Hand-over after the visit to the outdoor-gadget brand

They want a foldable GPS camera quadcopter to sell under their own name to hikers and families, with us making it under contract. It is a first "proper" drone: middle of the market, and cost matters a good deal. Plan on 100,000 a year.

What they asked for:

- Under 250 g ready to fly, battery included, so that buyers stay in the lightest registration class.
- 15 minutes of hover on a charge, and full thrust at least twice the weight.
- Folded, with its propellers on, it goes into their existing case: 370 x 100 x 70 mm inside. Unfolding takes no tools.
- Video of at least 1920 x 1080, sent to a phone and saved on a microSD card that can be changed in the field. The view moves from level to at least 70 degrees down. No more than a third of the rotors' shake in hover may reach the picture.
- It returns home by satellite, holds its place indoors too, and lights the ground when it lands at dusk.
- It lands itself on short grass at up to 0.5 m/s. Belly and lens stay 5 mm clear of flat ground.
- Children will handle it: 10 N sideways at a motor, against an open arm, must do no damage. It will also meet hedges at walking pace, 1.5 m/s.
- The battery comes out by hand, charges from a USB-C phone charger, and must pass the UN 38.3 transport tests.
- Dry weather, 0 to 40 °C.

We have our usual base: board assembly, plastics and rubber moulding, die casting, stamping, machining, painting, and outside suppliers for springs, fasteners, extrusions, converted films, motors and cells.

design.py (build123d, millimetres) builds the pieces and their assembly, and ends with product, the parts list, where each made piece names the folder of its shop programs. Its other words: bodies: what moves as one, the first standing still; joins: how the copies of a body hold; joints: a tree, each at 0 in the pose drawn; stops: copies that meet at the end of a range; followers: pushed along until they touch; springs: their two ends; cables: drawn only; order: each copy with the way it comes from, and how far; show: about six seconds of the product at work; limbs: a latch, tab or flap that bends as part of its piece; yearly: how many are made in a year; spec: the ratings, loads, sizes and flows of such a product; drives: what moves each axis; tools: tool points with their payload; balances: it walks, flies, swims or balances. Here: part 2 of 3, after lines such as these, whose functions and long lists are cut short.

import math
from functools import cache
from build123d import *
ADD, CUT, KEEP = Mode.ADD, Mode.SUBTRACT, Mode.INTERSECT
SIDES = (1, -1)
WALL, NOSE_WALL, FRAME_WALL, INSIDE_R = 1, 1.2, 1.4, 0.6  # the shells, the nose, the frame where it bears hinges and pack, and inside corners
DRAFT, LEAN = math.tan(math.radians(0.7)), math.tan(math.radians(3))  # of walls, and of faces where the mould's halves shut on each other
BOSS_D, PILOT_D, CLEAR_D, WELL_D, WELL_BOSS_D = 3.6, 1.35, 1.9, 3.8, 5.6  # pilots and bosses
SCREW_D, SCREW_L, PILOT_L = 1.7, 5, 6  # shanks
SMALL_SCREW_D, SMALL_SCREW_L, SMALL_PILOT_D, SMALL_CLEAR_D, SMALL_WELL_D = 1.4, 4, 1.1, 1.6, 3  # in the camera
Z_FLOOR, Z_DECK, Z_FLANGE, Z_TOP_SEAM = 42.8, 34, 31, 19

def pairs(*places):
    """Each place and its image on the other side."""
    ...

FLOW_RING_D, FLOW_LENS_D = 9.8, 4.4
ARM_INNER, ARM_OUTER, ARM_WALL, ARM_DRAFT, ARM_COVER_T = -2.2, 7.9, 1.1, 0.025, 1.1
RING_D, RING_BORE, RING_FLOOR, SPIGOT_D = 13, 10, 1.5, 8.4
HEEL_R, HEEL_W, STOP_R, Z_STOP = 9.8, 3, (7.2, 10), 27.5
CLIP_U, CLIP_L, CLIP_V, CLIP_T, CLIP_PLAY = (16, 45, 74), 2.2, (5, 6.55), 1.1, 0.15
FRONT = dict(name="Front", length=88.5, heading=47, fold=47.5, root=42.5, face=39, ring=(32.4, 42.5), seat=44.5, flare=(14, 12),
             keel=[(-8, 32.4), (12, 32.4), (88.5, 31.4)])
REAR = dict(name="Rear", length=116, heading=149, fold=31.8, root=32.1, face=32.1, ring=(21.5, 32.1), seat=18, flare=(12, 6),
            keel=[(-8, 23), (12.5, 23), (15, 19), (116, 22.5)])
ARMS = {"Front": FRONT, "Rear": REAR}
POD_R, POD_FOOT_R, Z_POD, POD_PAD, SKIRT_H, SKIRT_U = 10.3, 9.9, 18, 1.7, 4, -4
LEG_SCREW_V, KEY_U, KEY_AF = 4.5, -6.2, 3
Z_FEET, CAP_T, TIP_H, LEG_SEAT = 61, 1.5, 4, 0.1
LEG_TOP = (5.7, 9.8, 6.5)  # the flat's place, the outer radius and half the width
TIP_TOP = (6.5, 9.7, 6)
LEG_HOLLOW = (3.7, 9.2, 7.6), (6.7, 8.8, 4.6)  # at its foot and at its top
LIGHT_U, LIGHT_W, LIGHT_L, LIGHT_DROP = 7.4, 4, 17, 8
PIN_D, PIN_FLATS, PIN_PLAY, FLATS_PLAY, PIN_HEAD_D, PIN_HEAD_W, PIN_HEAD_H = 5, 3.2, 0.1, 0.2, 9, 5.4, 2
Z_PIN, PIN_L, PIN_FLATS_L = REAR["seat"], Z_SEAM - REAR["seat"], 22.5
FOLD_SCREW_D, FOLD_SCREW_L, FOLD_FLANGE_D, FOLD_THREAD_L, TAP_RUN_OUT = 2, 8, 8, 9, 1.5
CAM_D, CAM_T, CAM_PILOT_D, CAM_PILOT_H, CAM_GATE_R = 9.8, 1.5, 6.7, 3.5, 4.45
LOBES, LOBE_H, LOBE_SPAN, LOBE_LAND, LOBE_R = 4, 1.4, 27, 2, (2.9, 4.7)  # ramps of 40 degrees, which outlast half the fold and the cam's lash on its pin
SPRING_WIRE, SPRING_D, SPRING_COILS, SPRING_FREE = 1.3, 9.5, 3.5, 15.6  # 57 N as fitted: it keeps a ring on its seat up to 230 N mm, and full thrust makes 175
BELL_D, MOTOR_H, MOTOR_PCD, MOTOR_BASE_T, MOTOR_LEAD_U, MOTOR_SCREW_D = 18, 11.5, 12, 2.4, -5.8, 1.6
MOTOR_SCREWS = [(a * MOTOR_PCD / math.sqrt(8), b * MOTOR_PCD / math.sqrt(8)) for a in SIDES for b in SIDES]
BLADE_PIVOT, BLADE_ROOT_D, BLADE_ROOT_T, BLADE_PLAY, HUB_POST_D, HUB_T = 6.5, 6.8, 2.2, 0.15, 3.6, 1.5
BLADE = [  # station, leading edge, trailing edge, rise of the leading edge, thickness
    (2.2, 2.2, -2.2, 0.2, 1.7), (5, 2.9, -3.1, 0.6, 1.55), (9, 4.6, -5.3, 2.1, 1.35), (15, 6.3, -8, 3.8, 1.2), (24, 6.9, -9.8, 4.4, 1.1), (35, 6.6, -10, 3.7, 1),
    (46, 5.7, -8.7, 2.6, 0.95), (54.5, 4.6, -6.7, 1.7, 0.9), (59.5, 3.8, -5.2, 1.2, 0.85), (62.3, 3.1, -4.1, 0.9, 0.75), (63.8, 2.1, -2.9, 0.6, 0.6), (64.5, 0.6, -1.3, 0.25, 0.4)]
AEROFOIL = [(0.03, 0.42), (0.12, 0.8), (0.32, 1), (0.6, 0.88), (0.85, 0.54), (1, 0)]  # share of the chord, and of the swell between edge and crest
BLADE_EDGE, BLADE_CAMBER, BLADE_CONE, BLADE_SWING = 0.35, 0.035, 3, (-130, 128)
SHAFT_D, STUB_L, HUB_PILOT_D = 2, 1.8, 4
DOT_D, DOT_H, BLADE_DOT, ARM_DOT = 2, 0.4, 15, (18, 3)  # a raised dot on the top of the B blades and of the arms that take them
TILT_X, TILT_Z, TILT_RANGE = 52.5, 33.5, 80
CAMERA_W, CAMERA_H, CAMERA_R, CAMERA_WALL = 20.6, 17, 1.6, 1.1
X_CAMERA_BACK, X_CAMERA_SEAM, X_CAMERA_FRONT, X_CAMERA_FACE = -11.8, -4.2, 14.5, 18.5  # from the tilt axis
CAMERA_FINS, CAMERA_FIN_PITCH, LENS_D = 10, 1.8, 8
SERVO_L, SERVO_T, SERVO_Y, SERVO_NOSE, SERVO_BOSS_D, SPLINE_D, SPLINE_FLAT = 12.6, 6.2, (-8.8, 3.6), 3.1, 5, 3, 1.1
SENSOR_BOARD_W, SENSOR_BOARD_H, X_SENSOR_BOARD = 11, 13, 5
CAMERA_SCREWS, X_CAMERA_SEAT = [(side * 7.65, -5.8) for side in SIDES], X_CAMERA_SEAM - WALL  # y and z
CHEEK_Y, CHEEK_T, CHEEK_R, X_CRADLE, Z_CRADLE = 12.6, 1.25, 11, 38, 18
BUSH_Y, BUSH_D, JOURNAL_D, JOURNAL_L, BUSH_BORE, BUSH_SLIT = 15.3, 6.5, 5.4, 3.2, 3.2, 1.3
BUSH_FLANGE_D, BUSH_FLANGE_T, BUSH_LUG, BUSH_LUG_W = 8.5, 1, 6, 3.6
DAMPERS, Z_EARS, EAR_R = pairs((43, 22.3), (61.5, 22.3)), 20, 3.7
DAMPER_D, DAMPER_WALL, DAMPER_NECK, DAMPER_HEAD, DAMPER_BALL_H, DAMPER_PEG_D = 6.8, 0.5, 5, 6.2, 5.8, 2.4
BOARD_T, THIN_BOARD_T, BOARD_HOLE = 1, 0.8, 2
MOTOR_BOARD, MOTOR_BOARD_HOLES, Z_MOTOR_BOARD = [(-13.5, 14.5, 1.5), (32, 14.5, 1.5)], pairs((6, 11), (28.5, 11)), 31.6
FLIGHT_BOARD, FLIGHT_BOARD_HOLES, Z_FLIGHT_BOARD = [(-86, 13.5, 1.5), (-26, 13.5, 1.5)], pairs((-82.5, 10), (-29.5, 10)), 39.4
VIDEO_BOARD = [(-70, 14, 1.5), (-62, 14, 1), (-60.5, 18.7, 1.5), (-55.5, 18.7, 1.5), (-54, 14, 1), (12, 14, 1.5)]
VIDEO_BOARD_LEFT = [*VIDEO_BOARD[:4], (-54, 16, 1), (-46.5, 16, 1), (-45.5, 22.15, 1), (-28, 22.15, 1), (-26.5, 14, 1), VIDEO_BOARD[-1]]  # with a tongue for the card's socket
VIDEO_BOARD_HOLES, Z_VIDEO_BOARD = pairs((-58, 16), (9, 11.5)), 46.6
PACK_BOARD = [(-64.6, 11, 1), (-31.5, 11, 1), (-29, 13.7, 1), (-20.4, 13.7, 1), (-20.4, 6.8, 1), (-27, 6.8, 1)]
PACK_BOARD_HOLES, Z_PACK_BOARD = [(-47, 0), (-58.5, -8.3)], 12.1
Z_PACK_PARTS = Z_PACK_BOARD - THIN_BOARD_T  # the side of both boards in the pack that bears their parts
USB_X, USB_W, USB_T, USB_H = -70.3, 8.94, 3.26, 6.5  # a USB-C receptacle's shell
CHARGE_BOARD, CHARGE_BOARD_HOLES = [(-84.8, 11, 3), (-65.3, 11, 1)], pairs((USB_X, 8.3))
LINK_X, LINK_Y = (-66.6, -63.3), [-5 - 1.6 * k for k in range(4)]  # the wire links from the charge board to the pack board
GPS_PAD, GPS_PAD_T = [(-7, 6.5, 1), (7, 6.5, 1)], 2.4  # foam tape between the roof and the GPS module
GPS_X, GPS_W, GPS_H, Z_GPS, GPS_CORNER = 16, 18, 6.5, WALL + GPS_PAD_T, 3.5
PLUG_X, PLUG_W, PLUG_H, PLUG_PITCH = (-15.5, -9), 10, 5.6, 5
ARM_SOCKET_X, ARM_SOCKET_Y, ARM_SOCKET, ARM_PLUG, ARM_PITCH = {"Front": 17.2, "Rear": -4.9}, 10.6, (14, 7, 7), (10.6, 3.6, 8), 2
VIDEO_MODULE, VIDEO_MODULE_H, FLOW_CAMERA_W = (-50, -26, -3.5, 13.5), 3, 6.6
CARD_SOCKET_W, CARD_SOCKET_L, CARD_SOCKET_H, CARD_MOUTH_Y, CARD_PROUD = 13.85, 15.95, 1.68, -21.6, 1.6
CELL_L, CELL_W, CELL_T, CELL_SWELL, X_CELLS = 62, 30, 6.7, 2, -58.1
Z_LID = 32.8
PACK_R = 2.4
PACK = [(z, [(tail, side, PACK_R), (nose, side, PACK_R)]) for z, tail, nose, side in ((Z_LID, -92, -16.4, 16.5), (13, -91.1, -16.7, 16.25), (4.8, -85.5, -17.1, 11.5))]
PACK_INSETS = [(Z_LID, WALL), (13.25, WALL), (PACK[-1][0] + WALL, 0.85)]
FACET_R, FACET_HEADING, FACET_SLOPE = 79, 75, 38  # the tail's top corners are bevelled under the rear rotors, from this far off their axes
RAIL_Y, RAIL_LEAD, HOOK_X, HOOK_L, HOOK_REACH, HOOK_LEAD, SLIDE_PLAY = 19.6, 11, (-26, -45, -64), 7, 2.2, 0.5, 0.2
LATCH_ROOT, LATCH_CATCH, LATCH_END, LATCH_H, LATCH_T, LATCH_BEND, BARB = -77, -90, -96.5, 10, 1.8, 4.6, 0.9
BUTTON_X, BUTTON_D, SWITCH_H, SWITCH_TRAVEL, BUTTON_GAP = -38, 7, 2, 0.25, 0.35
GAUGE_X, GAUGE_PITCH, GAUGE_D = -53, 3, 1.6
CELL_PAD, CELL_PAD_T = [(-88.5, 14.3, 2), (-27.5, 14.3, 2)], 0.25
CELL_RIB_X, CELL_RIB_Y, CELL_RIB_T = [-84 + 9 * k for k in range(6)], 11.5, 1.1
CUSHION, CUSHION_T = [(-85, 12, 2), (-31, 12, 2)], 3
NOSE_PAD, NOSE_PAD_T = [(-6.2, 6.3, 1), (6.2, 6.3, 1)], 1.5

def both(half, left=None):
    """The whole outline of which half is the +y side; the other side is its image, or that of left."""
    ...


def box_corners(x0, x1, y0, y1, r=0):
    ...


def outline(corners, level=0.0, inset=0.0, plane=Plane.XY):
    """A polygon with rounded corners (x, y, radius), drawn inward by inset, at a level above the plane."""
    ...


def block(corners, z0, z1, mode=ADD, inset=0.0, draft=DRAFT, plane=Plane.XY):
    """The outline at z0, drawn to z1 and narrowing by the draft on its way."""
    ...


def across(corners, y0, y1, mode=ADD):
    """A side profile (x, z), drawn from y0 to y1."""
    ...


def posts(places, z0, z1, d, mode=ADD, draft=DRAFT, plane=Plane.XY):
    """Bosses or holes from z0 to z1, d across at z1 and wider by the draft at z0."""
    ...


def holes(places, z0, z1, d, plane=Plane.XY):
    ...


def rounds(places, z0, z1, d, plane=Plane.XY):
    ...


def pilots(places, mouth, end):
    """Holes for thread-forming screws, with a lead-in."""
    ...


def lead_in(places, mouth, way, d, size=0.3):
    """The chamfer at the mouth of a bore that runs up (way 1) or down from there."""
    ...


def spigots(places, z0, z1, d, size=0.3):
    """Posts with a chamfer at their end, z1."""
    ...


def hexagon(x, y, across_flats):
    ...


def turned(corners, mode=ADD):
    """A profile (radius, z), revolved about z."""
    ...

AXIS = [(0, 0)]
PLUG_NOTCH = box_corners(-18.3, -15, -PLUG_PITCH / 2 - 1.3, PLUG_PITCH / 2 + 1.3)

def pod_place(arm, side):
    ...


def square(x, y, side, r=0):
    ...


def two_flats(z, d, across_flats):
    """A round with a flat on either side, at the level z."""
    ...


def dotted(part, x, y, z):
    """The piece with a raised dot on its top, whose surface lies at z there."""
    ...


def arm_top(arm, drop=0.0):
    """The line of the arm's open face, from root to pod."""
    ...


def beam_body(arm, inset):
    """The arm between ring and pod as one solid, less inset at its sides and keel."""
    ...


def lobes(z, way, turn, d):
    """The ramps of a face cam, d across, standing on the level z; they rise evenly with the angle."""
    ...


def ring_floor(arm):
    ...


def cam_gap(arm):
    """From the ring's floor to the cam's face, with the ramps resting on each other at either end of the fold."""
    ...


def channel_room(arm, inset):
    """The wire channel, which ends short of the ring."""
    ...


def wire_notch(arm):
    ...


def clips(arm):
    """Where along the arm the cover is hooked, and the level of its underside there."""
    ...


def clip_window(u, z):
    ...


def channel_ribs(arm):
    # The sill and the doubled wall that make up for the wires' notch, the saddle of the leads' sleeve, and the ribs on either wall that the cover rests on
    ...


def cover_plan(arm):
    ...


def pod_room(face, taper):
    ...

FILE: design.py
@cache
def arm_part(name):
    arm = ARMS[name]
    end, face, (low, high) = arm["length"], arm["face"], arm["ring"]
    pod, floor, way = [(end, ARM_INNER)], Z_POD + WALL, -1 if arm is FRONT else 1
    bosses = [(end, ARM_INNER + side * LEG_SCREW_V) for side in SIDES]
    pads = [(end + u, ARM_INNER + v) for u, v in MOTOR_SCREWS]
    taper = (POD_R - POD_FOOT_R) / (face - Z_POD)
    with BuildPart() as part:
        add(beam_body(arm, 0))
        posts(AXIS, high, low, RING_D - 0.3)
        block(box_corners(-HEEL_R, -5, -HEEL_W / 2, HEEL_W / 2, 0.4), high, low + 0.6)
        posts(pod, face, Z_POD, 2 * POD_FOOT_R, draft=taper)
        across([*arm_top(arm), (end + 15, 50), (-15, 50)], -20, 20, CUT)
        # Channel with the cover's seat, and the pod with the step for the leg's skirt
        add(channel_room(arm, ARM_WALL), mode=CUT)
        add(Pos(end, ARM_INNER) * pod_room(face, taper), mode=CUT)
        add(cover_body(arm, ARM_WALL + 0.02, 1), mode=CUT)
        block(box_corners(end + SKIRT_U, end + 15, -20, 20), face + 1, face - SKIRT_H, CUT, draft=LEAN)
        block(box_corners(end - 6, end, ARM_INNER, ARM_OUTER - 1), face + 1, face - ARM_COVER_T, CUT, draft=0)
        across(wire_notch(arm), ARM_INNER - 1, ARM_INNER + 2, CUT)
        add(channel_ribs(arm))
        # Ledges that the cover's hooks slide under, each over a window in the keel
        for u, z in clips(arm):
            block(box_corners(u - CLIP_L, u, CLIP_V[0], ARM_OUTER - ARM_WALL / 2), z, z - CLIP_T, draft=0)
            add(clip_window(u, z), mode=CUT)
        # Pod: the pads of the motor's screws, leg bosses, the clip of the light board, and the motor's holes
        posts(pads, floor, Z_POD + POD_PAD, BOSS_D)
        posts(bosses, floor, face - WALL, BOSS_D)
        for side in SIDES:
            block(box_corners(end - 0.55, end + 0.55, ARM_INNER + side * (LEG_SCREW_V + 1), ARM_INNER + side * (POD_FOOT_R - 0.6)), face - SKIRT_H - 2, floor, draft=-DRAFT)
            block(box_corners(end + LIGHT_U - 1.3, end + POD_FOOT_R - 0.7, ARM_INNER + side * 1.3, ARM_INNER + side * 3.1, 0.4), floor, face - SKIRT_H - 0.5)
        block(box_corners(end + LIGHT_U - 0.1, end + LIGHT_U + THIN_BOARD_T + 0.1, ARM_INNER - LIGHT_W / 2 - 0.1, ARM_INNER + LIGHT_W / 2 + 0.1), face - SKIRT_H,
              face - LIGHT_DROP, CUT)
        pilots(bosses, face - WALL, face - SCREW_L - 0.5)
        posts(bosses, Z_POD, face - SCREW_L - 0.5 - WALL, BOSS_D - 2 * WALL, CUT)  # cored from under the motor
        holes(pads, Z_POD, Z_POD + POD_PAD, MOTOR_SCREW_D + 0.2)
        holes(pod, Z_POD, floor, 4.6)
        block(box_corners(end + MOTOR_LEAD_U - 1.1, end + MOTOR_LEAD_U + 1.1, ARM_INNER - 2.1, ARM_INNER + 2.1, 0.9), Z_POD, floor, CUT, draft=0)
        # Ring: a spigot whose end bears the spring, the pin's bore, the cup and its ramps
        closed, mouth = (high, low) if arm is FRONT else (low, high)
        seat = arm["seat"] + way * 0.02
        spigots(AXIS, closed, seat, SPIGOT_D, 0.2)
        posts(AXIS, mouth, ring_floor(arm), RING_BORE, CUT)
        lead_in(AXIS, mouth, -way, RING_BORE + 0.15)
        lobes(ring_floor(arm), way, way * arm["heading"] + arm["fold"] / 2, RING_BORE + 0.6)
        holes(AXIS, ring_floor(arm), seat, PIN_D + PIN_PLAY)
        lead_in(AXIS, max(seat, ring_floor(arm)), -1, PIN_D + PIN_PLAY, 0.25)
    return part.part


def cover_body(arm, inset, above):
    """The strip that closes the channel, inset from the arm's sides and reaching so far above its face."""
    with BuildPart() as strip:
        block(cover_plan(arm), arm["face"] - 2, arm["root"] + 2, inset=inset, draft=0)
        across([*arm_top(arm, ARM_COVER_T), *arm_top(arm, -above)[::-1]], -20, 20, KEEP)
    return strip.part


@cache
def arm_cover_part(name):
    arm = ARMS[name]
    with BuildPart() as cover:
        add(cover_body(arm, ARM_WALL + 0.08, 0))
        block(hexagon(arm["length"] + KEY_U, ARM_INNER, KEY_AF + 0.2), arm["face"] - 2, arm["face"] + 1, CUT, draft=0)
        # Hooks; the leg's peg in the hexagon keeps them from sliding back
        for u, z in clips(arm):
            toe, heel, foot = u - CLIP_L + 0.4, u + CLIP_PLAY, z - CLIP_T - CLIP_PLAY
            across([(heel, z + 0.3), (heel + 1.3, z + 0.3), (heel + 1.25, foot - CLIP_T), (toe, foot - CLIP_T), (toe, foot - 0.3), (toe + 0.6, foot), (heel, foot)], CLIP_V[0] + 0.1, CLIP_V[1] - 0.25)
    return cover.part


def mirrored(part):
    with BuildPart() as other:
        add(mirror(part, Plane.XZ, mode=Mode.PRIVATE))
    return other.part


def dotted_arm(name):
    (u0, z0), (u1, z1) = ARMS[name]["keel"][-2:]
    back, v = ARM_DOT
    return dotted(arm_part(name), u1 - back, v, z1 - (z1 - z0) * back / (u1 - u0))


def make_front_right_arm():
    return dotted_arm("Front")


def make_front_left_arm():
    return mirrored(arm_part("Front"))


def make_rear_right_arm():
    return mirrored(arm_part("Rear"))


def make_rear_left_arm():
    return dotted_arm("Rear")


def make_front_right_arm_cover():
    return arm_cover_part("Front")


def make_front_left_arm_cover():
    return mirrored(arm_cover_part("Front"))


def make_rear_right_arm_cover():
    return mirrored(arm_cover_part("Rear"))


def make_rear_left_arm_cover():
    return arm_cover_part("Rear")


CAM_TURN = 180 / LOBES


def make_detent_cam():
    """Its face on z = 0, ramps up, the spring's pilot down; either way that it fits the pin's flats, its ramps stand alike."""
    end = -CAM_T - CAM_PILOT_H
    with BuildPart() as cam:
        turned([(0, 0), (CAM_D / 2 - 0.15, 0), (CAM_D / 2, -0.15), (CAM_D / 2, -CAM_T), (CAM_PILOT_D / 2 + 0.05, -CAM_T), (CAM_PILOT_D / 2, end), (0, end)])
        lobes(0, 1, CAM_TURN, 2 * LOBE_R[1])
        block(box_corners(CAM_GATE_R, CAM_D, -CAM_D, CAM_D), -CAM_T, LOBE_H, CUT, draft=0)  # a flat between two ramps, which sinks the gate's mark
        loft([Rot(0, 0, CAM_TURN) * two_flats(z, PIN_D + PIN_PLAY + more, PIN_FLATS + FLATS_PLAY + more) for z, more in ((0, 0.5), (-0.3, 0), (end + 0.3, 0), (end, 0.4))],
             ruled=True, mode=CUT)
    return cam.part


def pin_profile():
    """The pin as it is headed, before its flats; from its tip up."""
    shank, head, top = PIN_D / 2, PIN_HEAD_D / 2, PIN_L + PIN_HEAD_H
    return [(0, 0), (shank - 0.4, 0), (shank, 0.4), (shank, PIN_L), (head, PIN_L), (head, top - 0.4), (head - 0.4, top), (0, top)]


def make_fold_pin():
    """The arms turn on its round; its flats key the cams, and its head keys it to the frame."""
    with BuildPart() as pin:
        turned(pin_profile())
        for side in SIDES:
            block(box_corners(-PIN_D, PIN_D, side * PIN_FLATS / 2, side * PIN_D), 0, PIN_FLATS_L, CUT, draft=0)
            block(box_corners(-PIN_D, PIN_D, side * PIN_HEAD_W / 2, side * PIN_D), PIN_L, PIN_L + PIN_HEAD_H, CUT, draft=0)
        holes(AXIS, 0, FOLD_THREAD_L, FOLD_SCREW_D)
        holes(AXIS, 0, FOLD_THREAD_L + TAP_RUN_OUT, 0.8 * FOLD_SCREW_D)
    return pin.part


Z_FRONT_CAM, Z_REAR_CAM = ring_floor(FRONT) - cam_gap(FRONT), ring_floor(REAR) + cam_gap(REAR)
SPRING_FITTED = round(Z_FRONT_CAM - Z_REAR_CAM - 2 * CAM_T, 2)


def make_fold_spring():
    with BuildPart() as spring:
        rounds(AXIS, 0, SPRING_FITTED, SPRING_D)
        holes(AXIS, 0, SPRING_FITTED, SPRING_D - 2 * SPRING_WIRE)
    return spring.part


# Legs: the origin is the middle of the pod, on the arm's face

SKIRT_GAP = box_corners(-40, SKIRT_U + 0.15 + LEAN * SKIRT_H, -40, 40)  # where the skirt leaves room for the arm


def leg_section(flat, radius, half, z):
    """The D of a leg: a flat toward the arm, an arc outside."""
    side = math.sqrt(radius ** 2 - half ** 2)
    return Face(Wire([Edge.make_line((flat, half, z), (flat, -half, z)), Edge.make_line((flat, -half, z), (side, -half, z)),
                      Edge.make_three_point_arc((side, -half, z), (radius, 0, z), (side, half, z)), Edge.make_line((side, half, z), (flat, half, z))]))


def leg_height(name):
    return Z_FEET - TIP_H - ARMS[name]["face"]


def leg_part(name):
    top, (flat, radius, half) = leg_height(name), LEG_TOP
    screws = pairs((0, LEG_SCREW_V))
    with BuildPart() as leg:
        posts(AXIS, -SKIRT_H, top, 2 * radius, draft=(POD_R - radius) / (top + SKIRT_H))
        across([(-12, CAP_T), (2.7, CAP_T, 3.5), (flat, top), (flat, top + 1), (-12, top + 1)], -12, 12, CUT)
        fillet([edge for edge in leg.edges().filter_by(GeomType.CIRCLE) if abs(edge.center().Z - CAP_T) < 0.01], 0.6)
        for side in SIDES:
            block([(side * 12, CAP_T), (side * POD_R, CAP_T), (side * half, top), (side * 12, top)], -12, 12, CUT, draft=0, plane=Plane.YZ)
        block(SKIRT_GAP, -SKIRT_H, 0, CUT, draft=LEAN)
        posts(AXIS, -SKIRT_H, 0, 2 * (POD_R - WALL - 0.05), CUT)
        loft([leg_section(*LEG_HOLLOW[0], 0), leg_section(*LEG_HOLLOW[1], top)], ruled=True, mode=CUT)
        posts(screws, 0, -WALL, BOSS_D + 1)
        posts(screws, top, LEG_SEAT, WELL_D, CUT)
        holes(screws, LEG_SEAT, -WALL, CLEAR_D)
        block(hexagon(KEY_U, 0, KEY_AF), 0, -ARM_COVER_T, draft=0.05)
    return leg.part


def make_front_leg():
    return leg_part("Front")


def make_rear_leg():
    return leg_part("Rear")


def make_leg_tip():
    flat, radius, half = LEG_HOLLOW[1]
    with BuildPart() as tip:
        loft([leg_section(*LEG_TOP, 0), leg_section(*TIP_TOP, TIP_H)], ruled=True)
        fillet(tip.edges().group_by(Axis.Z)[-1], 0.4)
        loft([leg_section(flat + play, radius - play, half - 2 * play, z) for z, play in ((0, 0.1), (-2.5, 0.2))], ruled=True)
    return tip.part


# Motor, a bought outrunner: the origin is the middle of its mounting face

def make_motor_base():
    with BuildPart() as base:
        turned([(2.5, 0), (7.8, 0), (7.8, -MOTOR_BASE_T), (3.1, -MOTOR_BASE_T), (3.1, -9), (2.5, -9), (2.5, -6.5), (2, -6.5), (2, -2.5), (2.5, -2.5)])
        holes(MOTOR_SCREWS, 0, -MOTOR_BASE_T, MOTOR_SCREW_D)
        block(box_corners(MOTOR_LEAD_U + 1.1, -9, -2.1, 2.1, 0.9), 0, -MOTOR_BASE_T, CUT, draft=0)
    return base.part


def make_motor_stator():
    with BuildPart() as stator:
        with BuildSketch(Plane.XY.offset(-3.5)):
            Circle(7)
            Circle(6.4, mode=CUT)
            with PolarLocations(6.7, 9, start_angle=20):
                Rectangle(1.5, 1.1, mode=CUT)
            with PolarLocations(5, 9):
                Rectangle(3.2, 1.4)
            Circle(3.8)
            Circle(3.1, mode=CUT)
        extrude(amount=-5)
    return stator.part


def make_motor_winding():
    with BuildPart() as winding:
        with BuildSketch(Plane.XY.offset(-2.7)):
            with PolarLocations(5.1, 9):
                RectangleRounded(2.2, 2.7, 0.4)
        extrude(amount=-6.5)
        turned([(3.7, -2.7), (4.4, -2.7), (4.4, -3.3), (3.7, -3.3)])
        with PolarLocations(5.1, 9), Locations((0, 0, -6)):
            Box(2.4, 1.4, 5, mode=CUT)
    return winding.part


def make_motor_bearing():
    """MR52ZZ, 2 x 5 x 2.5."""
    with BuildPart() as bearing:
        turned([(1, 0), (1.45, 0), (1.45, 0.2), (2.05, 0.2), (2.05, 0), (2.5, 0), (2.5, 2.5), (2.05, 2.5), (2.05, 2.3), (1.45, 2.3), (1.45, 2.5), (1, 2.5)])
    return bearing.part


def make_motor_bell():
    rim, roof, shaft, stub = BELL_D / 2, 2 - MOTOR_H, SHAFT_D / 2 - 0.02, -MOTOR_H - STUB_L
    with BuildPart() as bell:
        turned([(0, stub), (shaft - 0.3, stub), (shaft, stub + 0.3), (shaft, -MOTOR_H), (rim, -MOTOR_H, 0.5), (rim, -0.6), (rim - 0.6, -0.6), (rim - 0.6, roof), (1.4, roof),
                (1.4, -9.03), (shaft, -9.03), (shaft, 0.03), (1.45, 0.03), (1.45, 0.4), (shaft, 0.4), (shaft, 0.9), (0, 0.9)])
        with PolarLocations(7.85, 12), Locations((0, 0, -6.1)):
            Box(1.25, 3, 5.4)
        holes([(side * BLADE_PIVOT, 0) for side in SIDES], -MOTOR_H, roof, 1.6)
        holes([(a * 2.3, b * 5.4) for a in SIDES for b in SIDES], -MOTOR_H, roof, 3)
    return bell.part


# Rotor: the origin is on the bell's end face

def faired(rows, steps=3):
    """The table with more rows between its own, each column on a spline."""
    count = len(rows) - 1
    curves = [Edge.make_spline([(k, value) for k, value in enumerate(column)], parameters=list(range(count + 1))).geom_adaptor() for column in zip(*rows)]
    return [[curve.Value(k / steps).Y() for curve in curves] for k in range(count * steps + 1)]


def camber_point(share, station, lead, trail, rise, thickness):
    """The middle of the section at that share of its chord; the trailing edge stays just clear of the bell, and the blade is coned toward its tip."""
    low = -BLADE_PLAY - thickness / 2 - BLADE_CONE * (station / BLADE[-1][0]) ** 2
    arch = 4 * share * (1 - share) * BLADE_CAMBER * (lead - trail) * (station - BLADE[0][0]) / station
    return Vector(station, lead + (trail - lead) * share, low - rise * (1 - share) - arch)


def blade_section(*row):
    """A cambered aerofoil with a round nose and a fine trailing edge."""
    sides = [[camber_point(share, *row) + Vector(0, 0, way * (swell * row[-1] + (1 - swell) * share * BLADE_EDGE) / 2) for share, swell in AEROFOIL] for way in SIDES]
    points, runs = [*sides[0][::-1], camber_point(0, *row), *sides[1]], [math.sqrt(share) for share, _ in AEROFOIL]
    skin = Edge.make_spline(points, parameters=[*(-run for run in runs[::-1]), 0, *runs])
    return Face(Wire([skin, Edge.make_line(points[-1], points[0])]))


@cache
def blade_part():
    """Its pivot on z, its leading edge toward +y."""
    with BuildPart() as blade:
        loft([blade_section(*row) for row in faired(BLADE)])
        rounds(AXIS, -BLADE_PLAY, -BLADE_PLAY - BLADE_ROOT_T, BLADE_ROOT_D)
        holes(AXIS, 0, -3, HUB_POST_D + 0.2)
        lead_in(AXIS, -BLADE_PLAY - BLADE_ROOT_T, 1, HUB_POST_D + 0.2)
    return blade.part


def make_blade_a():
    return blade_part()


def make_blade_b():
    row = next(row for row in BLADE if row[0] == BLADE_DOT)
    return mirrored(dotted(blade_part(), *(camber_point(AEROFOIL[2][0], *row) - Vector(0, 0, row[-1] / 2))))


HUB_GAP = BLADE_ROOT_T + 2 * BLADE_PLAY


def make_hub():
    """The blades turn on its two posts, and the motor's shaft centres it."""
    pivots = [(side * BLADE_PIVOT, 0) for side in SIDES]
    with BuildPart() as hub:
        with BuildSketch(Plane.XY.offset(-HUB_GAP)):
            SlotCenterToCenter(2 * BLADE_PIVOT, BLADE_ROOT_D - 0.4)
        extrude(amount=-HUB_T)
        fillet(hub.edges().group_by(Axis.Z)[0], 0.5)
        rounds(pivots, -HUB_GAP, -0.2, HUB_POST_D)
        posts(pivots, -0.2, 0, HUB_POST_D - 0.4, draft=1)
        rounds(AXIS, -HUB_GAP, 0, HUB_PILOT_D)
        holes(AXIS, 0, -HUB_GAP, SHAFT_D)
        lead_in(AXIS, 0, -1, SHAFT_D)
        posts(pivots, -HUB_GAP - HUB_T, 0, 1.75, CUT)
    return hub.part


# Camera: the origin is on the tilt axis

def camera_section(x, inset=0.0, radius=CAMERA_R):
    return outline(box_corners(-CAMERA_W / 2, CAMERA_W / 2, -CAMERA_H / 2, CAMERA_H / 2, radius), x, inset, Plane.YZ)


def camera_room():
    with BuildPart() as room:
        loft([camera_section(x, CAMERA_WALL + more, CAMERA_R + 0.4) for x, more in ((X_CAMERA_SEAM, 0), (X_CAMERA_FRONT - CAMERA_WALL, 0.2))], ruled=True)
        fillet(room.edges().group_by(Axis.X)[-1], INSIDE_R)
        for y, z in CAMERA_SCREWS:  # the screws' bosses fill two corners
            reach = SMALL_SCREW_D / 2 + WALL
            block(box_corners(y - math.copysign(reach, y), 2 * y, z + reach, 2 * z, reach), X_CAMERA_SEAM, X_CAMERA_FRONT, CUT, draft=-DRAFT, plane=Plane.YZ)
    return room.part


def trunnion_notch(d):
    half = [(X_CAMERA_SEAM - 1, 0), (d / 2, d / 2 - 0.02)]
    return both([(x, d / 2 - LEAN * x, r) for x, r in half])


def make_camera_case():
    wall, seat = CAMERA_H / 2 - CAMERA_WALL, SENSOR_BOARD_H / 2 + 0.03
    with BuildPart() as case:
        loft([camera_section(X_CAMERA_SEAM), camera_section(X_CAMERA_FRONT, 0.2)], ruled=True)
        add(camera_room(), mode=CUT)
        # Four ramped ribs that hold the sensor's board level, and the face's spigot
        for way in SIDES:
            rib = [(X_SENSOR_BOARD - 3, wall + 0.3), (X_SENSOR_BOARD - 3, wall), (X_SENSOR_BOARD - 0.3, seat + 0.01), (X_CAMERA_FRONT - CAMERA_WALL, seat - 0.07),
                   (X_CAMERA_FRONT - CAMERA_WALL, wall + 0.3)]
            for side in SIDES:
                across([(x, way * z) for x, z in rib], side * (SENSOR_BOARD_W / 2 - 1.9), side * (SENSOR_BOARD_W / 2 - 1))
        loft([camera_section(X_CAMERA_FRONT, 1.45), camera_section(X_CAMERA_FRONT + 0.7, 1.72)], ruled=True)
        loft([camera_section(X_CAMERA_FRONT, 2.7), camera_section(X_CAMERA_FRONT + 0.7, 2.65)], ruled=True, mode=CUT)
        holes(AXIS, X_CAMERA_FRONT - CAMERA_WALL, X_CAMERA_FRONT, LENS_D + 0.1, Plane.YZ)
        across(trunnion_notch(JOURNAL_D + 0.2), -12, 12, CUT)
        # The bosses are cored from the front, behind the face
        holes(CAMERA_SCREWS, X_CAMERA_SEAM, X_CAMERA_SEAM + SMALL_SCREW_L, SMALL_PILOT_D, Plane.YZ)
        posts(CAMERA_SCREWS, X_CAMERA_FRONT + 1, X_CAMERA_SEAM + SMALL_SCREW_L, SMALL_SCREW_D, CUT, plane=Plane.YZ)
    return case.part


def camera_back_body(inset):
    """Rounded in side view, drafted in plan."""
    back, high = X_CAMERA_BACK + inset, CAMERA_H / 2 - inset
    with BuildPart() as body:
        loft([camera_section(X_CAMERA_SEAM, inset), camera_section(back - 1, inset + 0.15)], ruled=True)
        across([(0, -high - 0.3), (0, high + 0.3), (back, high + 0.1, 4.6 - inset), (back, -high - 0.1, 4.6 - inset)], -12, 12, KEEP)
    return body.part

def camera_back_room():
    """The servo's pocket and the hollow round its walls, both with a rounded floor."""
    wall, pocket_wall, floor = CAMERA_WALL + 0.35, 1.2, X_CAMERA_BACK + CAMERA_WALL + 0.35
    pocket = box_corners(wall - CAMERA_W / 2, SERVO_Y[1] + 0.1, -SERVO_T / 2 - 0.05, SERVO_T / 2 + 0.05)
    with BuildPart() as servo:
        block(pocket, floor, X_CAMERA_SEAM, draft=-0.01, plane=Plane.YZ)
        fillet(servo.edges().group_by(Axis.X)[0], INSIDE_R)
    with BuildPart() as room:
        half, high = CAMERA_W / 2 - wall, CAMERA_H / 2 - wall
        block(box_corners(-half, half, -CAMERA_H, CAMERA_H), X_CAMERA_SEAM, X_CAMERA_BACK, plane=Plane.YZ)
        across([(X_CAMERA_SEAM, -high), (X_CAMERA_SEAM, high), (floor, high - 0.15, 3.2), (floor, 0.15 - high, 3.2)], -CAMERA_W, CAMERA_W, KEEP)
        block([(y - wall * (y < 0), z, 0.3) for y, z, _ in pocket], X_CAMERA_BACK, X_CAMERA_SEAM, CUT, inset=-pocket_wall - 0.15, draft=0.01, plane=Plane.YZ)
        inside = room.edges() - room.edges().group_by(Axis.X)[-1]
        fillet([edge for edge in inside if abs(edge.center().Y) > half - 0.2 or abs(edge.center().Z) < 0.01], INSIDE_R)
        posts(CAMERA_SCREWS, X_CAMERA_BACK, X_CAMERA_SEAM, SMALL_WELL_D + 2 * WALL, CUT, plane=Plane.YZ)
        add(servo.part)
    return room.part


def make_camera_back():
    reach, gap = JOURNAL_D / 2 + 0.05, CAMERA_W / 2 - CAMERA_WALL
    with BuildPart() as back:
        add(camera_back_body(0))
        with BuildPart(mode=Mode.PRIVATE) as grooves:
            with Locations(*[(X_CAMERA_BACK + 2, (k - CAMERA_FINS / 2 + 1) * CAMERA_FIN_PITCH) for k in range(CAMERA_FINS - 1)]):
                Box(4.4, 0.8, 20)
            across([(0, -8.7), (0, 8.7), (X_CAMERA_BACK + 0.5, 8.1, 4.2), (X_CAMERA_BACK + 0.5, -8.1, 4.2)], -12, 12, CUT)
        add(grooves.part, mode=CUT)
        add(camera_back_room(), mode=CUT)
        # Tongues that close the case's notches round the trunnions
        for side in SIDES:
            across(both([(x, reach - LEAN * x, 0) for x in (X_CAMERA_SEAM, -reach - 0.05)]), side * (gap - 0.3), side * (gap + CAMERA_WALL - 0.05))
        posts(CAMERA_SCREWS, X_CAMERA_BACK, X_CAMERA_SEAT, SMALL_WELL_D, CUT, plane=Plane.YZ)
        holes(CAMERA_SCREWS, X_CAMERA_SEAT, X_CAMERA_SEAM, SMALL_CLEAR_D, Plane.YZ)
    return back.part


def make_camera_face():
    with BuildPart() as face:
        loft([camera_section(X_CAMERA_FRONT, 0.2), camera_section(X_CAMERA_FRONT + 1, 0.25), camera_section(X_CAMERA_FACE, 1.7)], ruled=True)
        loft([camera_section(X_CAMERA_FRONT, 1.4), camera_section(X_CAMERA_FACE - CAMERA_WALL, 2.4)], ruled=True, mode=CUT)
        posts(AXIS, X_CAMERA_FACE, X_CAMERA_FACE - CAMERA_WALL, LENS_D + 0.2, CUT, draft=0.3, plane=Plane.YZ)
    return face.part


def make_camera_module():
    with BuildPart() as module:
        block(box_corners(-SENSOR_BOARD_W / 2, SENSOR_BOARD_W / 2, -SENSOR_BOARD_H / 2, SENSOR_BOARD_H / 2, 1), X_SENSOR_BOARD, X_SENSOR_BOARD + 1, draft=0, plane=Plane.YZ)
        block(box_corners(-5, 5, -5, 5, 1), X_SENSOR_BOARD + 1, X_CAMERA_FRONT - CAMERA_WALL, draft=0, plane=Plane.YZ)
        rounds(AXIS, X_SENSOR_BOARD + 1, X_CAMERA_FACE - 0.4, LENS_D, Plane.YZ)
        posts(AXIS, X_CAMERA_FACE - 0.4, X_CAMERA_FACE - 1.2, 3, CUT, draft=1.8, plane=Plane.YZ)
    return module.part


SPLINE_END = CHEEK_Y + 1.9


def make_servo_case():
    with BuildPart() as case:
        across(box_corners(SERVO_NOSE - SERVO_L, SERVO_NOSE, -SERVO_T / 2, SERVO_T / 2, 0.6), *SERVO_Y)
        rounds(AXIS, -SERVO_Y[0], CHEEK_Y - 0.2, SERVO_BOSS_D, Plane.XZ)
        holes(AXIS, -SERVO_Y[0] - 2, CHEEK_Y, SPLINE_D + 0.1, Plane.XZ)
    return case.part


def spline_shape(d):
    """The servo's output: a round with two flats."""
    with BuildSketch(Plane.XZ.offset(CHEEK_Y)) as shape:
        Circle(d / 2)
        Rectangle(d, 2 * SPLINE_FLAT + d - SPLINE_D, mode=KEEP)
    return shape.sketch


def make_servo_output():
    with BuildPart() as output:
        rounds(AXIS, -SERVO_Y[0] - 1.9, CHEEK_Y, SPLINE_D, Plane.XZ)
        extrude(spline_shape(SPLINE_D), SPLINE_END - CHEEK_Y)
        holes(AXIS, SPLINE_END, SPLINE_END - 5, 1.4, Plane.XZ)
    return output.part


def cradle_plan():
    # A flange with an ear for each damper
    (rear, y), (front, _) = DAMPERS[::2]
    root, tip, round_ = y - EAR_R, y + EAR_R, EAR_R - 0.1
    return both([(X_CRADLE - 3, 13, 2), (rear - EAR_R, root, 2), (rear - EAR_R, tip, round_), (rear + EAR_R, tip, round_), (rear + EAR_R, root, 2), (front - EAR_R, root, 2),
                 (front - EAR_R, tip, round_), (front + EAR_R, tip, round_), (front + EAR_R, root + 1, 2), (TILT_X + CHEEK_R, CHEEK_Y + CHEEK_T + 0.6, 1)])


CRADLE_ROOM = box_corners(X_CRADLE + 0.5, 75, -CHEEK_Y - 0.15, CHEEK_Y + 0.15, 3.2)
BUSH_PLACE = Pos(TILT_X, BUSH_Y, TILT_Z) * Rot(90, 0, 0)


def bush_flange(play=0.0):
    """A round with a lug for the screw."""
    with BuildSketch() as flange:
        Circle(BUSH_FLANGE_D / 2 + play)
        with Locations((0, -BUSH_LUG / 2)):
            SlotCenterToCenter(BUSH_LUG, BUSH_LUG_W + 2 * play, rotation=90)
    return flange.sketch


def bush_seat(reach):
    """What the cheek leaves free for the bush and its screw, reaching so far outward."""
    with BuildPart() as seat:
        extrude(bush_flange(0.15), -reach)
        rounds(AXIS, 0, BUSH_Y - CHEEK_Y + 0.5, BUSH_D + 0.08)
        rounds([(0, -BUSH_LUG)], 0, BUSH_Y - CHEEK_Y + 0.5, SMALL_PILOT_D)
    return BUSH_PLACE * seat.part


def make_cradle():
    floor, top, outer = Z_EARS + WALL, TILT_Z + CHEEK_R, CHEEK_Y + CHEEK_T
    at_axis, cheeks = Pos(TILT_X, 0, TILT_Z), box_corners(X_CRADLE - 0.8, 70, -outer - 0.2, outer + 0.2, 4.3)
    with BuildPart() as cradle:
        block(cheeks, floor, top)
        block(cheeks, Z_EARS, Z_CRADLE)
        across([(30, Z_CRADLE), (TILT_X + CHEEK_R - 0.05, Z_CRADLE), (TILT_X + CHEEK_R, floor), (TILT_X + CHEEK_R - 0.2, top - 0.1, CHEEK_R), (30, top - 0.1)], -20, 20, KEEP)
        extrude(outline(cradle_plan(), Z_EARS), WALL)
        block(CRADLE_ROOM, top, Z_CRADLE, CUT)
        holes(DAMPERS, Z_EARS, floor, DAMPER_NECK)
        for side, reach, half in ((-1, SPLINE_END + 0.1, 3), (1, BUSH_Y + 0.2, BUSH_FLANGE_D / 2 + 1)):
            block(box_corners(TILT_X - half, TILT_X + half, side * (CHEEK_Y + 0.2), side * (reach + DRAFT * (TILT_Z - floor))), floor, TILT_Z + half)
        extrude(at_axis * Pos(0, 0.5) * spline_shape(SPLINE_D + 0.05), 4, mode=CUT)
        add(bush_seat(1), mode=CUT)
    return cradle.part


BUSH_SHOULDER = BUSH_Y - CAMERA_W / 2 - 0.3


def slit_room():
    with BuildPart() as room:
        block(box_corners(0, BUSH_D, -BUSH_SLIT / 2, BUSH_SLIT / 2), BUSH_SHOULDER + JOURNAL_L, -BUSH_FLANGE_T, draft=-LEAN)
    return room.part


def make_tilt_bush():
    """Along z from its flange. The camera's plugs pass the cheek's hole first, and the leads are then laid into the bush through its slit."""
    shoulder, end = BUSH_SHOULDER, BUSH_SHOULDER + JOURNAL_L
    with BuildPart() as bush:
        extrude(bush_flange(), -BUSH_FLANGE_T)
        turned([(0, 0), (BUSH_D / 2, 0), (BUSH_D / 2, 2.7), (BUSH_D / 2 - 0.15, shoulder), (JOURNAL_D / 2, shoulder), (JOURNAL_D / 2 - 0.03, end - 0.3),
                (JOURNAL_D / 2 - 0.2, end), (0, end)])
        turned([(0, -BUSH_FLANGE_T), (BUSH_BORE / 2 + 0.5, -BUSH_FLANGE_T), (BUSH_BORE / 2 + 0.09, -0.4), (BUSH_BORE / 2, end), (0, end)], CUT)
        holes([(0, -BUSH_LUG)], -BUSH_FLANGE_T, 0, SMALL_CLEAR_D)
        add(slit_room(), mode=CUT)
    return bush.part


def make_damper():
    """A hollow ball of 0.45 N/mm, on which the camera swings at 60 Hz; its neck is buttoned into the cradle's ear, and its collar is stretched over the frame's peg."""
    t, ball, neck, peg = DAMPER_WALL, DAMPER_D / 2, DAMPER_NECK / 2, DAMPER_PEG_D / 2 - 0.05
    roof, end = WALL + DAMPER_BALL_H, Z_FLANGE - NOSE_WALL - Z_EARS
    with BuildPart() as damper:
        turned([(neck - t, -1), (neck, -1), (DAMPER_HEAD / 2, -0.5), (DAMPER_HEAD / 2, 0), (neck, 0), (neck, WALL), (neck + 0.3, WALL), (ball, WALL + 0.8, 1.6), (ball, roof, 1.4),
                (peg + t, roof), (peg + t, end), (peg, end), (peg, roof - t), (ball - t, roof - t, 1.4 - t), (ball - t, WALL + 1, 1.1), (neck - t, WALL + 0.3)])
    return damper.part


# Boards, and the bought units on them

def board(half, screws, thickness, flip=1, left=None):
    with BuildPart() as bare:
        extrude(outline(both(half, left)), thickness)
        holes([(x, flip * y) for x, y in screws], 0, thickness, BOARD_HOLE)
    return bare.part


def make_motor_board():
    return board(MOTOR_BOARD, MOTOR_BOARD_HOLES, BOARD_T, -1)


def make_flight_board():
    return board(FLIGHT_BOARD, FLIGHT_BOARD_HOLES, THIN_BOARD_T)


def make_video_board():
    return board(VIDEO_BOARD, VIDEO_BOARD_HOLES, THIN_BOARD_T, left=VIDEO_BOARD_LEFT)


def make_pack_board():
    return board(PACK_BOARD, PACK_BOARD_HOLES, THIN_BOARD_T, -1)


def make_charge_board():
    return board(CHARGE_BOARD, CHARGE_BOARD_HOLES, THIN_BOARD_T, -1)


LIGHT_BOARD = [(0, LIGHT_W / 2, 0.5), (LIGHT_L, LIGHT_W / 2, 0.5)]


def make_light_board():
    with BuildPart() as bare:
        extrude(outline(both(LIGHT_BOARD)), THIN_BOARD_T)
    return bare.part


Z_VIDEO_TOP = Z_VIDEO_BOARD + THIN_BOARD_T
CARD_SOCKET_OFFSET = 0.42  # the ejector lies beside the card


def make_video_module():
    with BuildPart() as module:
        block(box_corners(*VIDEO_MODULE, 1), 0, 1, draft=0)
        block(box_corners(*VIDEO_MODULE, 1), 1, VIDEO_MODULE_H, inset=0.5, draft=0)
    return module.part


def make_flow_camera():
    with BuildPart() as camera:
        block(square(0, 0, FLOW_CAMERA_W, 0.5), 0, 2.6, draft=0)
        rounds(AXIS, 2.6, 5.4, FLOW_LENS_D)
        posts(AXIS, 5.4, 4.9, 1.2, CUT, draft=2)
        with PolarLocations(FLOW_LENS_D / 2, 8), Locations((0, 0, 5.4)):
            Box(0.8, 0.5, 0.8, mode=CUT)
    return camera.part


def make_card_socket():
    """The origin is the middle of its mouth, which is flared; a push on the card lets it spring out by 4."""
    body = box_corners(CARD_SOCKET_OFFSET - CARD_SOCKET_W / 2, CARD_SOCKET_OFFSET + CARD_SOCKET_W / 2, 0, CARD_SOCKET_L)
    with BuildPart() as socket:
        block(body, 0, CARD_SOCKET_H, draft=0)
        block(box_corners(-5.55, 5.55, 0, 14.3), 0.45, 1.55, CUT, draft=0)
        block(box_corners(-10, 10, 0, 1.5), 1.2, CARD_SOCKET_H, CUT, draft=0)
        loft([outline(box_corners(-half, half, floor, 1.4), -y, plane=Plane.XZ) for y, half, floor in ((0, 6.1, 0.05), (1.1, 5.55, 0.45))], ruled=True, mode=CUT)
    return socket.part


def make_card():
    """microSD, 15 x 11, with its grip."""
    with BuildPart() as card:
        block(box_corners(-5.5, 5.5, -CARD_PROUD, 15 - CARD_PROUD, 0.8), 0.45, 1.2, draft=0)
        block(box_corners(-5.5, 5.5, -CARD_PROUD, 2 - CARD_PROUD, 0.8), 1.2, 1.45, draft=0)
    return card.part


ARM_PLUG_OFFSET, ARM_PLUG_SEAT = 0.8, 1.2  # the plug stands off the middle, with its latch beside it


def arm_socket_place(arm, side):
    return Pos(ARM_SOCKET_X[arm["name"]], side * ARM_SOCKET_Y, Z_MOTOR_BOARD - BOARD_T) * Rot(0, 180, 90 - 90 * side)


def arm_plug_plan(more):
    long, wide, _ = ARM_PLUG
    return box_corners(-long / 2 - more, long / 2 + more, -ARM_PLUG_OFFSET - wide / 2 - more, wide / 2 - ARM_PLUG_OFFSET + more)


def make_arm_socket():
    long, wide, high = ARM_SOCKET
    with BuildPart() as socket:
        block(box_corners(-long / 2, long / 2, -wide / 2, wide / 2, 0.3), 0, high, draft=0)
        block(arm_plug_plan(0.1), ARM_PLUG_SEAT, high, CUT, draft=0)
        block(arm_plug_plan(0.4), high, high - 0.3, CUT, draft=1)
        block(box_corners(-2.1, 2.1, 0, 2.7), ARM_PLUG_SEAT, high, CUT, draft=0)
        block(box_corners(-1.1, 1.1, 0, wide / 2), 4, 5.8, CUT, draft=0)
    return socket.part


def make_arm_plug():
    top = ARM_PLUG_SEAT + ARM_PLUG[2]
    with BuildPart() as plug:
        block(arm_plug_plan(0), ARM_PLUG_SEAT, top, draft=0)
        block([(0, ARM_PLUG_SEAT), (2.6, ARM_PLUG_SEAT), (2.6, top), (2.1, top), (2.1, ARM_PLUG_SEAT + 0.8), (0, ARM_PLUG_SEAT + 0.8)], -2, 2, draft=0, plane=Plane.YZ)
        block([(2.5, 4.3), (3.1, 5.4), (3.1, 5.75), (2.5, 5.75)], -1, 1, draft=0, plane=Plane.YZ)
    return plug.part


def make_gps_module():
    with BuildPart() as module:
        block(box_corners(-GPS_W / 2, GPS_W / 2, -GPS_W / 2, GPS_W / 2, 1), 0, 4.8, draft=0)
        block(box_corners(-7, 5, -7, 7, 0.5), 4.8, GPS_H, draft=0)
    return module.part


def make_gps_pad():
    """Foam that sticks on both sides: the module hangs from it in flight."""
    with BuildPart() as pad:
        extrude(outline(both(GPS_PAD)), GPS_PAD_T)
    return pad.part


Z_PLUG = Z_MOTOR_BOARD - BOARD_T - PLUG_H / 2
BLADE_CONTACT = (0.6, 3, 7)  # thickness, height and length of the pack connector's blades
X_SOCKET, Z_SOCKET_SEAT, SOCKET_RIB_Y = (-24.3, PACK[0][1][1][0] - WALL - 0.15), Z_PLUG - PLUG_H / 2, (4.5, 6.2)


def make_pack_plug():
    thick, high, long = BLADE_CONTACT
    with BuildPart() as plug:
        block(box_corners(*PLUG_X, -PLUG_W / 2, PLUG_W / 2, 0.4), -PLUG_H / 2, PLUG_H / 2, draft=0)
        for side in SIDES:
            across([(PLUG_X[0], -high / 2), (PLUG_X[0], high / 2), (PLUG_X[0] - long, high / 2, 0.8), (PLUG_X[0] - long, -high / 2, 0.8)],
                   side * (PLUG_PITCH - thick) / 2, side * (PLUG_PITCH + thick) / 2)
    return plug.part


def make_pack_socket():
    thick, high, _ = BLADE_CONTACT
    with BuildPart() as socket:
        block(box_corners(*X_SOCKET, -PLUG_W / 2, PLUG_W / 2, 0.4), -PLUG_H / 2, PLUG_H / 2, draft=0)
        for side in SIDES:
            block(box_corners(X_SOCKET[0] + 1.2, X_SOCKET[1], side * (PLUG_PITCH - thick - 0.2) / 2, side * (PLUG_PITCH + thick + 0.2) / 2), -high / 2 - 0.4,
                  high / 2 + 0.4, CUT, draft=0)
    return socket.part


# Pack

def pack_facet(side):
    """The bevel that a rear rotor's tips pass over; its normal points into the pack."""
    toward = Pos(pod_place(REAR, side).position) * Rot(0, 0, -side * FACET_HEADING)
    return Plane(toward * Pos(FACET_R, 0, PACK[-1][0]) * Rot(0, FACET_SLOPE, 0))


@cache
def pack_body(share):
    """The pack's case as one solid: its outside at share 0, its inside at 1."""
    with BuildPart() as body:
        loft([outline([corner[:2] for corner in both(half)], z + share * (inner - z), share * inset) for (z, half), (inner, inset) in zip(PACK, PACK_INSETS)], ruled=True)
        for side in SIDES:
            split(bisect_by=pack_facet(side).offset(share * WALL))
        fillet([edge for edge in body.edges() if edge.center().Z < Z_LID - 1], PACK_R - share * WALL)
    return body.part


Z_CELLS = Z_LID - 2 * CELL_T - CELL_SWELL
Z_PACK_TOP, X_CELL_NOSE = PACK[-1][0], X_CELLS + CELL_L / 2
THERMISTOR = (X_CELL_NOSE, 13.7, Z_CELLS + CELL_T / 2)
GAUGE = [(GAUGE_X - k * GAUGE_PITCH, 0) for k in range(4)]


def usb_shell(more=0.0):
    half = USB_T / 2 + more
    return box_corners(USB_X - half, USB_X + half, -USB_W / 2 - more, USB_W / 2 + more, half - 0.05)


def make_usb_socket():
    """USB-C, 8.34 x 2.56 inside, standing upright on the charge board."""
    mouth = Z_PACK_PARTS - USB_H
    with BuildPart() as socket:
        block(usb_shell(), mouth, mouth + USB_H, draft=0)
        block(usb_shell(-0.32), mouth, mouth + 6.2, CUT, draft=0)
        block(box_corners(USB_X - 0.35, USB_X + 0.35, -3.35, 3.35), mouth + 1.7, mouth + 6.2, draft=0)
    return socket.part


def pack_room():
    """The case's hollow, less the two ribs that the socket sits on, which are rounded at their roots."""
    with BuildPart() as room:
        add(pack_body(1))
        for side in SIDES:
            block(box_corners(X_SOCKET[0], 0, side * SOCKET_RIB_Y[0], side * SOCKET_RIB_Y[1]), Z_SOCKET_SEAT, Z_PACK_TOP, CUT, draft=-DRAFT)
            fillet([edge for edge in room.edges(Select.NEW) if edge.center().Z < Z_SOCKET_SEAT - 1 and edge.center().X > X_SOCKET[0] + 1], INSIDE_R)
        for side in SIDES:  # cheeks beside the socket
            block(box_corners(X_SOCKET[0], 0, side * (PLUG_W / 2 + 0.1), side * SOCKET_RIB_Y[1]), Z_SOCKET_SEAT, Z_PLUG, CUT)
    return room.part


def make_pack_case():
    with BuildPart() as case:
        # Ribs under the cell pad, and the boards' bosses
        for side in SIDES:
            for x in CELL_RIB_X:
                block(box_corners(x - CELL_RIB_T / 2, x + CELL_RIB_T / 2, side * CELL_RIB_Y, side * CELL_W), Z_CELLS - CELL_PAD_T, Z_PACK_TOP, draft=-DRAFT)
        posts(PACK_BOARD_HOLES + CHARGE_BOARD_HOLES, Z_PACK_TOP, Z_PACK_PARTS, BOSS_D)
        add(pack_body(0.5), mode=KEEP)
        add(pack_body(0) - pack_room())
        block(PLUG_NOTCH, Z_LID, Z_SOCKET_SEAT + 0.6, CUT, draft=LEAN)
        pilots(PACK_BOARD_HOLES + CHARGE_BOARD_HOLES, Z_PACK_PARTS, Z_PACK_BOARD - SCREW_L - 0.6)
        block(usb_shell(0.2), Z_PACK_TOP, Z_PACK_TOP + WALL, CUT, draft=0)
        holes([(BUTTON_X, 0)], Z_PACK_TOP, Z_PACK_TOP + WALL, BUTTON_D + 0.3)
        holes(GAUGE, Z_PACK_TOP, Z_PACK_TOP + WALL, GAUGE_D + 0.3)
    return case.part


def lid_spigot():
    """It locates the lid in the case at nose and tail, clear of the cells."""
    with BuildPart() as spigot:
        block(both(PACK[0][1]), Z_LID, Z_LID - 0.9, inset=WALL + 0.1, draft=0)
        block(both(PACK[0][1]), Z_LID, Z_LID - 0.9, CUT, inset=WALL + 1.1, draft=0)
        block(box_corners(X_CELLS - CELL_L / 2 - 0.3, X_CELL_NOSE + NOSE_PAD_T, -20, 20), Z_LID, Z_LID - 0.9, CUT, draft=0)
        block(box_corners(X_CELLS, 0, -PLUG_W / 2 - 2, PLUG_W / 2 + 2), Z_LID, Z_LID - 0.9, CUT, draft=0)
    return spigot.part


def make_pack_lid():
    (tail, side_y, _), (nose, *_) = PACK[0][1]
    top, inner, bulkhead = Z_LID + WALL, RAIL_Y - LATCH_T, NOSE_PAD[0][1] + 0.4
    with BuildPart() as lid:
        block(both([(tail, side_y - 0.1, PACK_R), (LATCH_ROOT, side_y - 0.1, 0.5), (LATCH_ROOT, RAIL_Y, 0), (nose - RAIL_LEAD, RAIL_Y, 2), (nose, side_y, 1)]), Z_LID, top, draft=0)
        add(lid_spigot())
        for side in SIDES:
            block(box_corners(LATCH_END, LATCH_ROOT + 7, side * inner, side * RAIL_Y), top, top - LATCH_H)
            block(box_corners(LATCH_ROOT + 0.1, LATCH_ROOT + 1.5, side * (side_y + 0.05), side * (inner + 0.5)), Z_LID, top - LATCH_H)  # the latch's fulcrum
            block([(LATCH_CATCH, side * (RAIL_Y - 0.5)), (LATCH_CATCH, side * (RAIL_Y + BARB)), (LATCH_CATCH + 0.6, side * (RAIL_Y + BARB)),
                   (LATCH_CATCH + 4, side * (RAIL_Y - 0.5))], top, top - 2.8, draft=0)
            posts([(LATCH_END + 0.9 + 1.7 * k, side * (RAIL_Y - 0.4)) for k in range(2)], top, top - LATCH_H + 0.3, 1)
            block(box_corners(X_SOCKET[0] - 0.3, X_SOCKET[1] - 0.5, side * 3.2, side * 4.5), Z_LID, Z_PLUG + PLUG_H / 2 + 0.1, draft=0)
        # A flat bulkhead: it holds the socket against the plug's push, and the cells' foam against a crash
        block(box_corners(X_SOCKET[0] - 1.5, X_SOCKET[0] - 0.1, -bulkhead, bulkhead, 0.4), Z_LID, Z_CELLS + 0.3)
    return lid.part


def make_cell():
    with BuildPart() as cell:
        Box(CELL_L, CELL_W, CELL_T, align=(Align.CENTER, Align.CENTER, Align.MIN))
        fillet(cell.edges().filter_by(Axis.X), 1.5)
    return cell.part


def make_cell_pad():
    """A stiff film on the case's ribs: it bears the cells, and keeps the boards and their screws off them."""
    with BuildPart() as pad:
        extrude(outline(both(CELL_PAD)), CELL_PAD_T)
    return pad.part


def make_cell_cushion():
    """Foam that the lid squeezes by a third; it gives as the cells swell."""
    with BuildPart() as cushion:
        extrude(outline(both(CUSHION)), CUSHION_T)
    return cushion.part


def make_nose_pad():
    with BuildPart() as pad:
        extrude(outline(both(NOSE_PAD)), NOSE_PAD_T)
    return pad.part


def make_thermistor():
    with BuildPart() as thermistor:
        block(box_corners(-2, 2, -0.8, 0.8, 0.6), 0, 0.8, draft=0)
    return thermistor.part


Z_SWITCH = Z_PACK_PARTS - SWITCH_H


def make_button():
    stem = Z_SWITCH - BUTTON_GAP - Z_PACK_TOP
    with BuildPart() as button:
        turned([(0, -0.5), (BUTTON_D / 2, -0.5, 0.4), (BUTTON_D / 2, WALL), (BUTTON_D / 2 + 1, WALL), (BUTTON_D / 2 + 1, WALL + 1), (BUTTON_D / 2 - 1, WALL + 1),
                (BUTTON_D / 2 - 1.1, 0.8), (1.1, 0.8), (1, stem), (0, stem)])
    return button.part


def make_switch():
    with BuildPart() as switch:
        block(box_corners(-2.6, 2.6, -2.6, 2.6, 0.5), SWITCH_H, 0.6, draft=0)
        holes(AXIS, 0.6, 1 + SWITCH_TRAVEL, 2.3)
    return switch.part


def make_switch_plunger():
    with BuildPart() as plunger:
        rounds(AXIS, 0, 1, 2.2)
    return plunger.part


def make_light_guide():
    with BuildPart() as guide:
        block(box_corners(GAUGE[-1][0] - 1.5, GAUGE[0][0] + 1.5, -1.6, 1.6, 0.8), WALL, WALL + 1.1, draft=0)
        rounds(GAUGE, WALL, 0, GAUGE_D)
        posts(GAUGE, WALL + 1.1, Z_PACK_PARTS - Z_PACK_TOP - 1.5, GAUGE_D)
    return guide.part


def make_screw(d, length, head_d, head_h, pointed=True):
    """A pan head with a cross recess; the origin is under the head."""
    point = 0.8 * d if pointed else 0.15 * d
    with BuildPart() as screw:
        turned([(0, -length), (0.1 * d if pointed else 0.37 * d, -length), (d / 2, point - length), (d / 2, 0), (head_d / 2, 0), (head_d / 2, head_h, 0.55 * head_h),
                (0, head_h)])
        for plane in (Plane.XZ, Plane.YZ):
            block([(-0.55 * d, head_h), (-0.15 * d, 0.3 * head_h), (0.15 * d, 0.3 * head_h), (0.55 * d, head_h)], -0.12 * d, 0.12 * d, CUT, draft=0, plane=plane)
    return screw.part


# The four corners: arm, side, the hub's angle, and how far each blade has swung from straight
CORNERS = {"front right": (FRONT, 1, 17, (72, -94)), "front left": (FRONT, -1, 14, (26, -105)),
           "rear right": (REAR, 1, -31, (-90, -97)), "rear left": (REAR, -1, -3, (23, 106))}
FLIP = Rot(180, 0, 0)


def rotor_place(arm, side, angle, _):
    return Pos(pod_place(arm, side).position) * Pos(0, 0, Z_POD) * Rot(0, 0, angle)


def blade_places(corner):
    return [rotor_place(*corner) * Rot(0, 0, 180 * k) * Pos(BLADE_PIVOT, 0, -MOTOR_H) * Rot(0, 0, swing) for k, swing in enumerate(corner[3])]


def cable(d, finish, *spots):
    return {"d": d, "finish": f"{finish} rubber", "through": [[body, list(at), list(way)] for body, at, way in spots]}


def loom(colours, *spots):
    """Wires of 30 AWG that lie side by side, level, along one way."""
    wires, beside = [[] for _ in colours], Vector(0, 1, 0)
    for body, at, way in spots:
        if way[0] or way[1]:
            level = Vector(-way[1], way[0], 0).normalized()
            beside = level if level.dot(beside) > 0 else -level
        for k, wire in enumerate(wires):
            wire.append((body, Vector(at) + beside * 0.62 * (k - (len(wires) - 1) / 2), way))
    return [cable(0.6, colour, *wire) for colour, wire in zip(colours, wires)]


UP, DOWN, AHEAD, BACK, RIGHT, LEFT = (0, 0, 1), (0, 0, -1), (1, 0, 0), (-1, 0, 0), (0, 1, 0), (0, -1, 0)
Z_MOTOR_SOCKET, Z_FLIGHT_SOCKET, Z_VIDEO_SOCKET = Z_MOTOR_BOARD - BOARD_T - 1.5, Z_FLIGHT_BOARD + THIN_BOARD_T + 1.5, Z_VIDEO_TOP + 1.4
X_SIDE_SOCKETS, RADIO_AERIAL, VIDEO_FEED_Y, MODULE_SOCKET = -40, (-35.5, -3), -9, (-62, 5)
PACK_LEAD_Y, CELL_LEAD_X, CELL_LEAD_Y, THERMISTOR_HOLES = 2.5, -22.6, (8.6, 11.9), [(LINK_X[0], 7.4), (LINK_X[0], 9.2)]
BUNDLE_BEND, LOOP_Y, Z_LOOP = 4.5, {"Front": 18.4, "Rear": 16.8}, 19
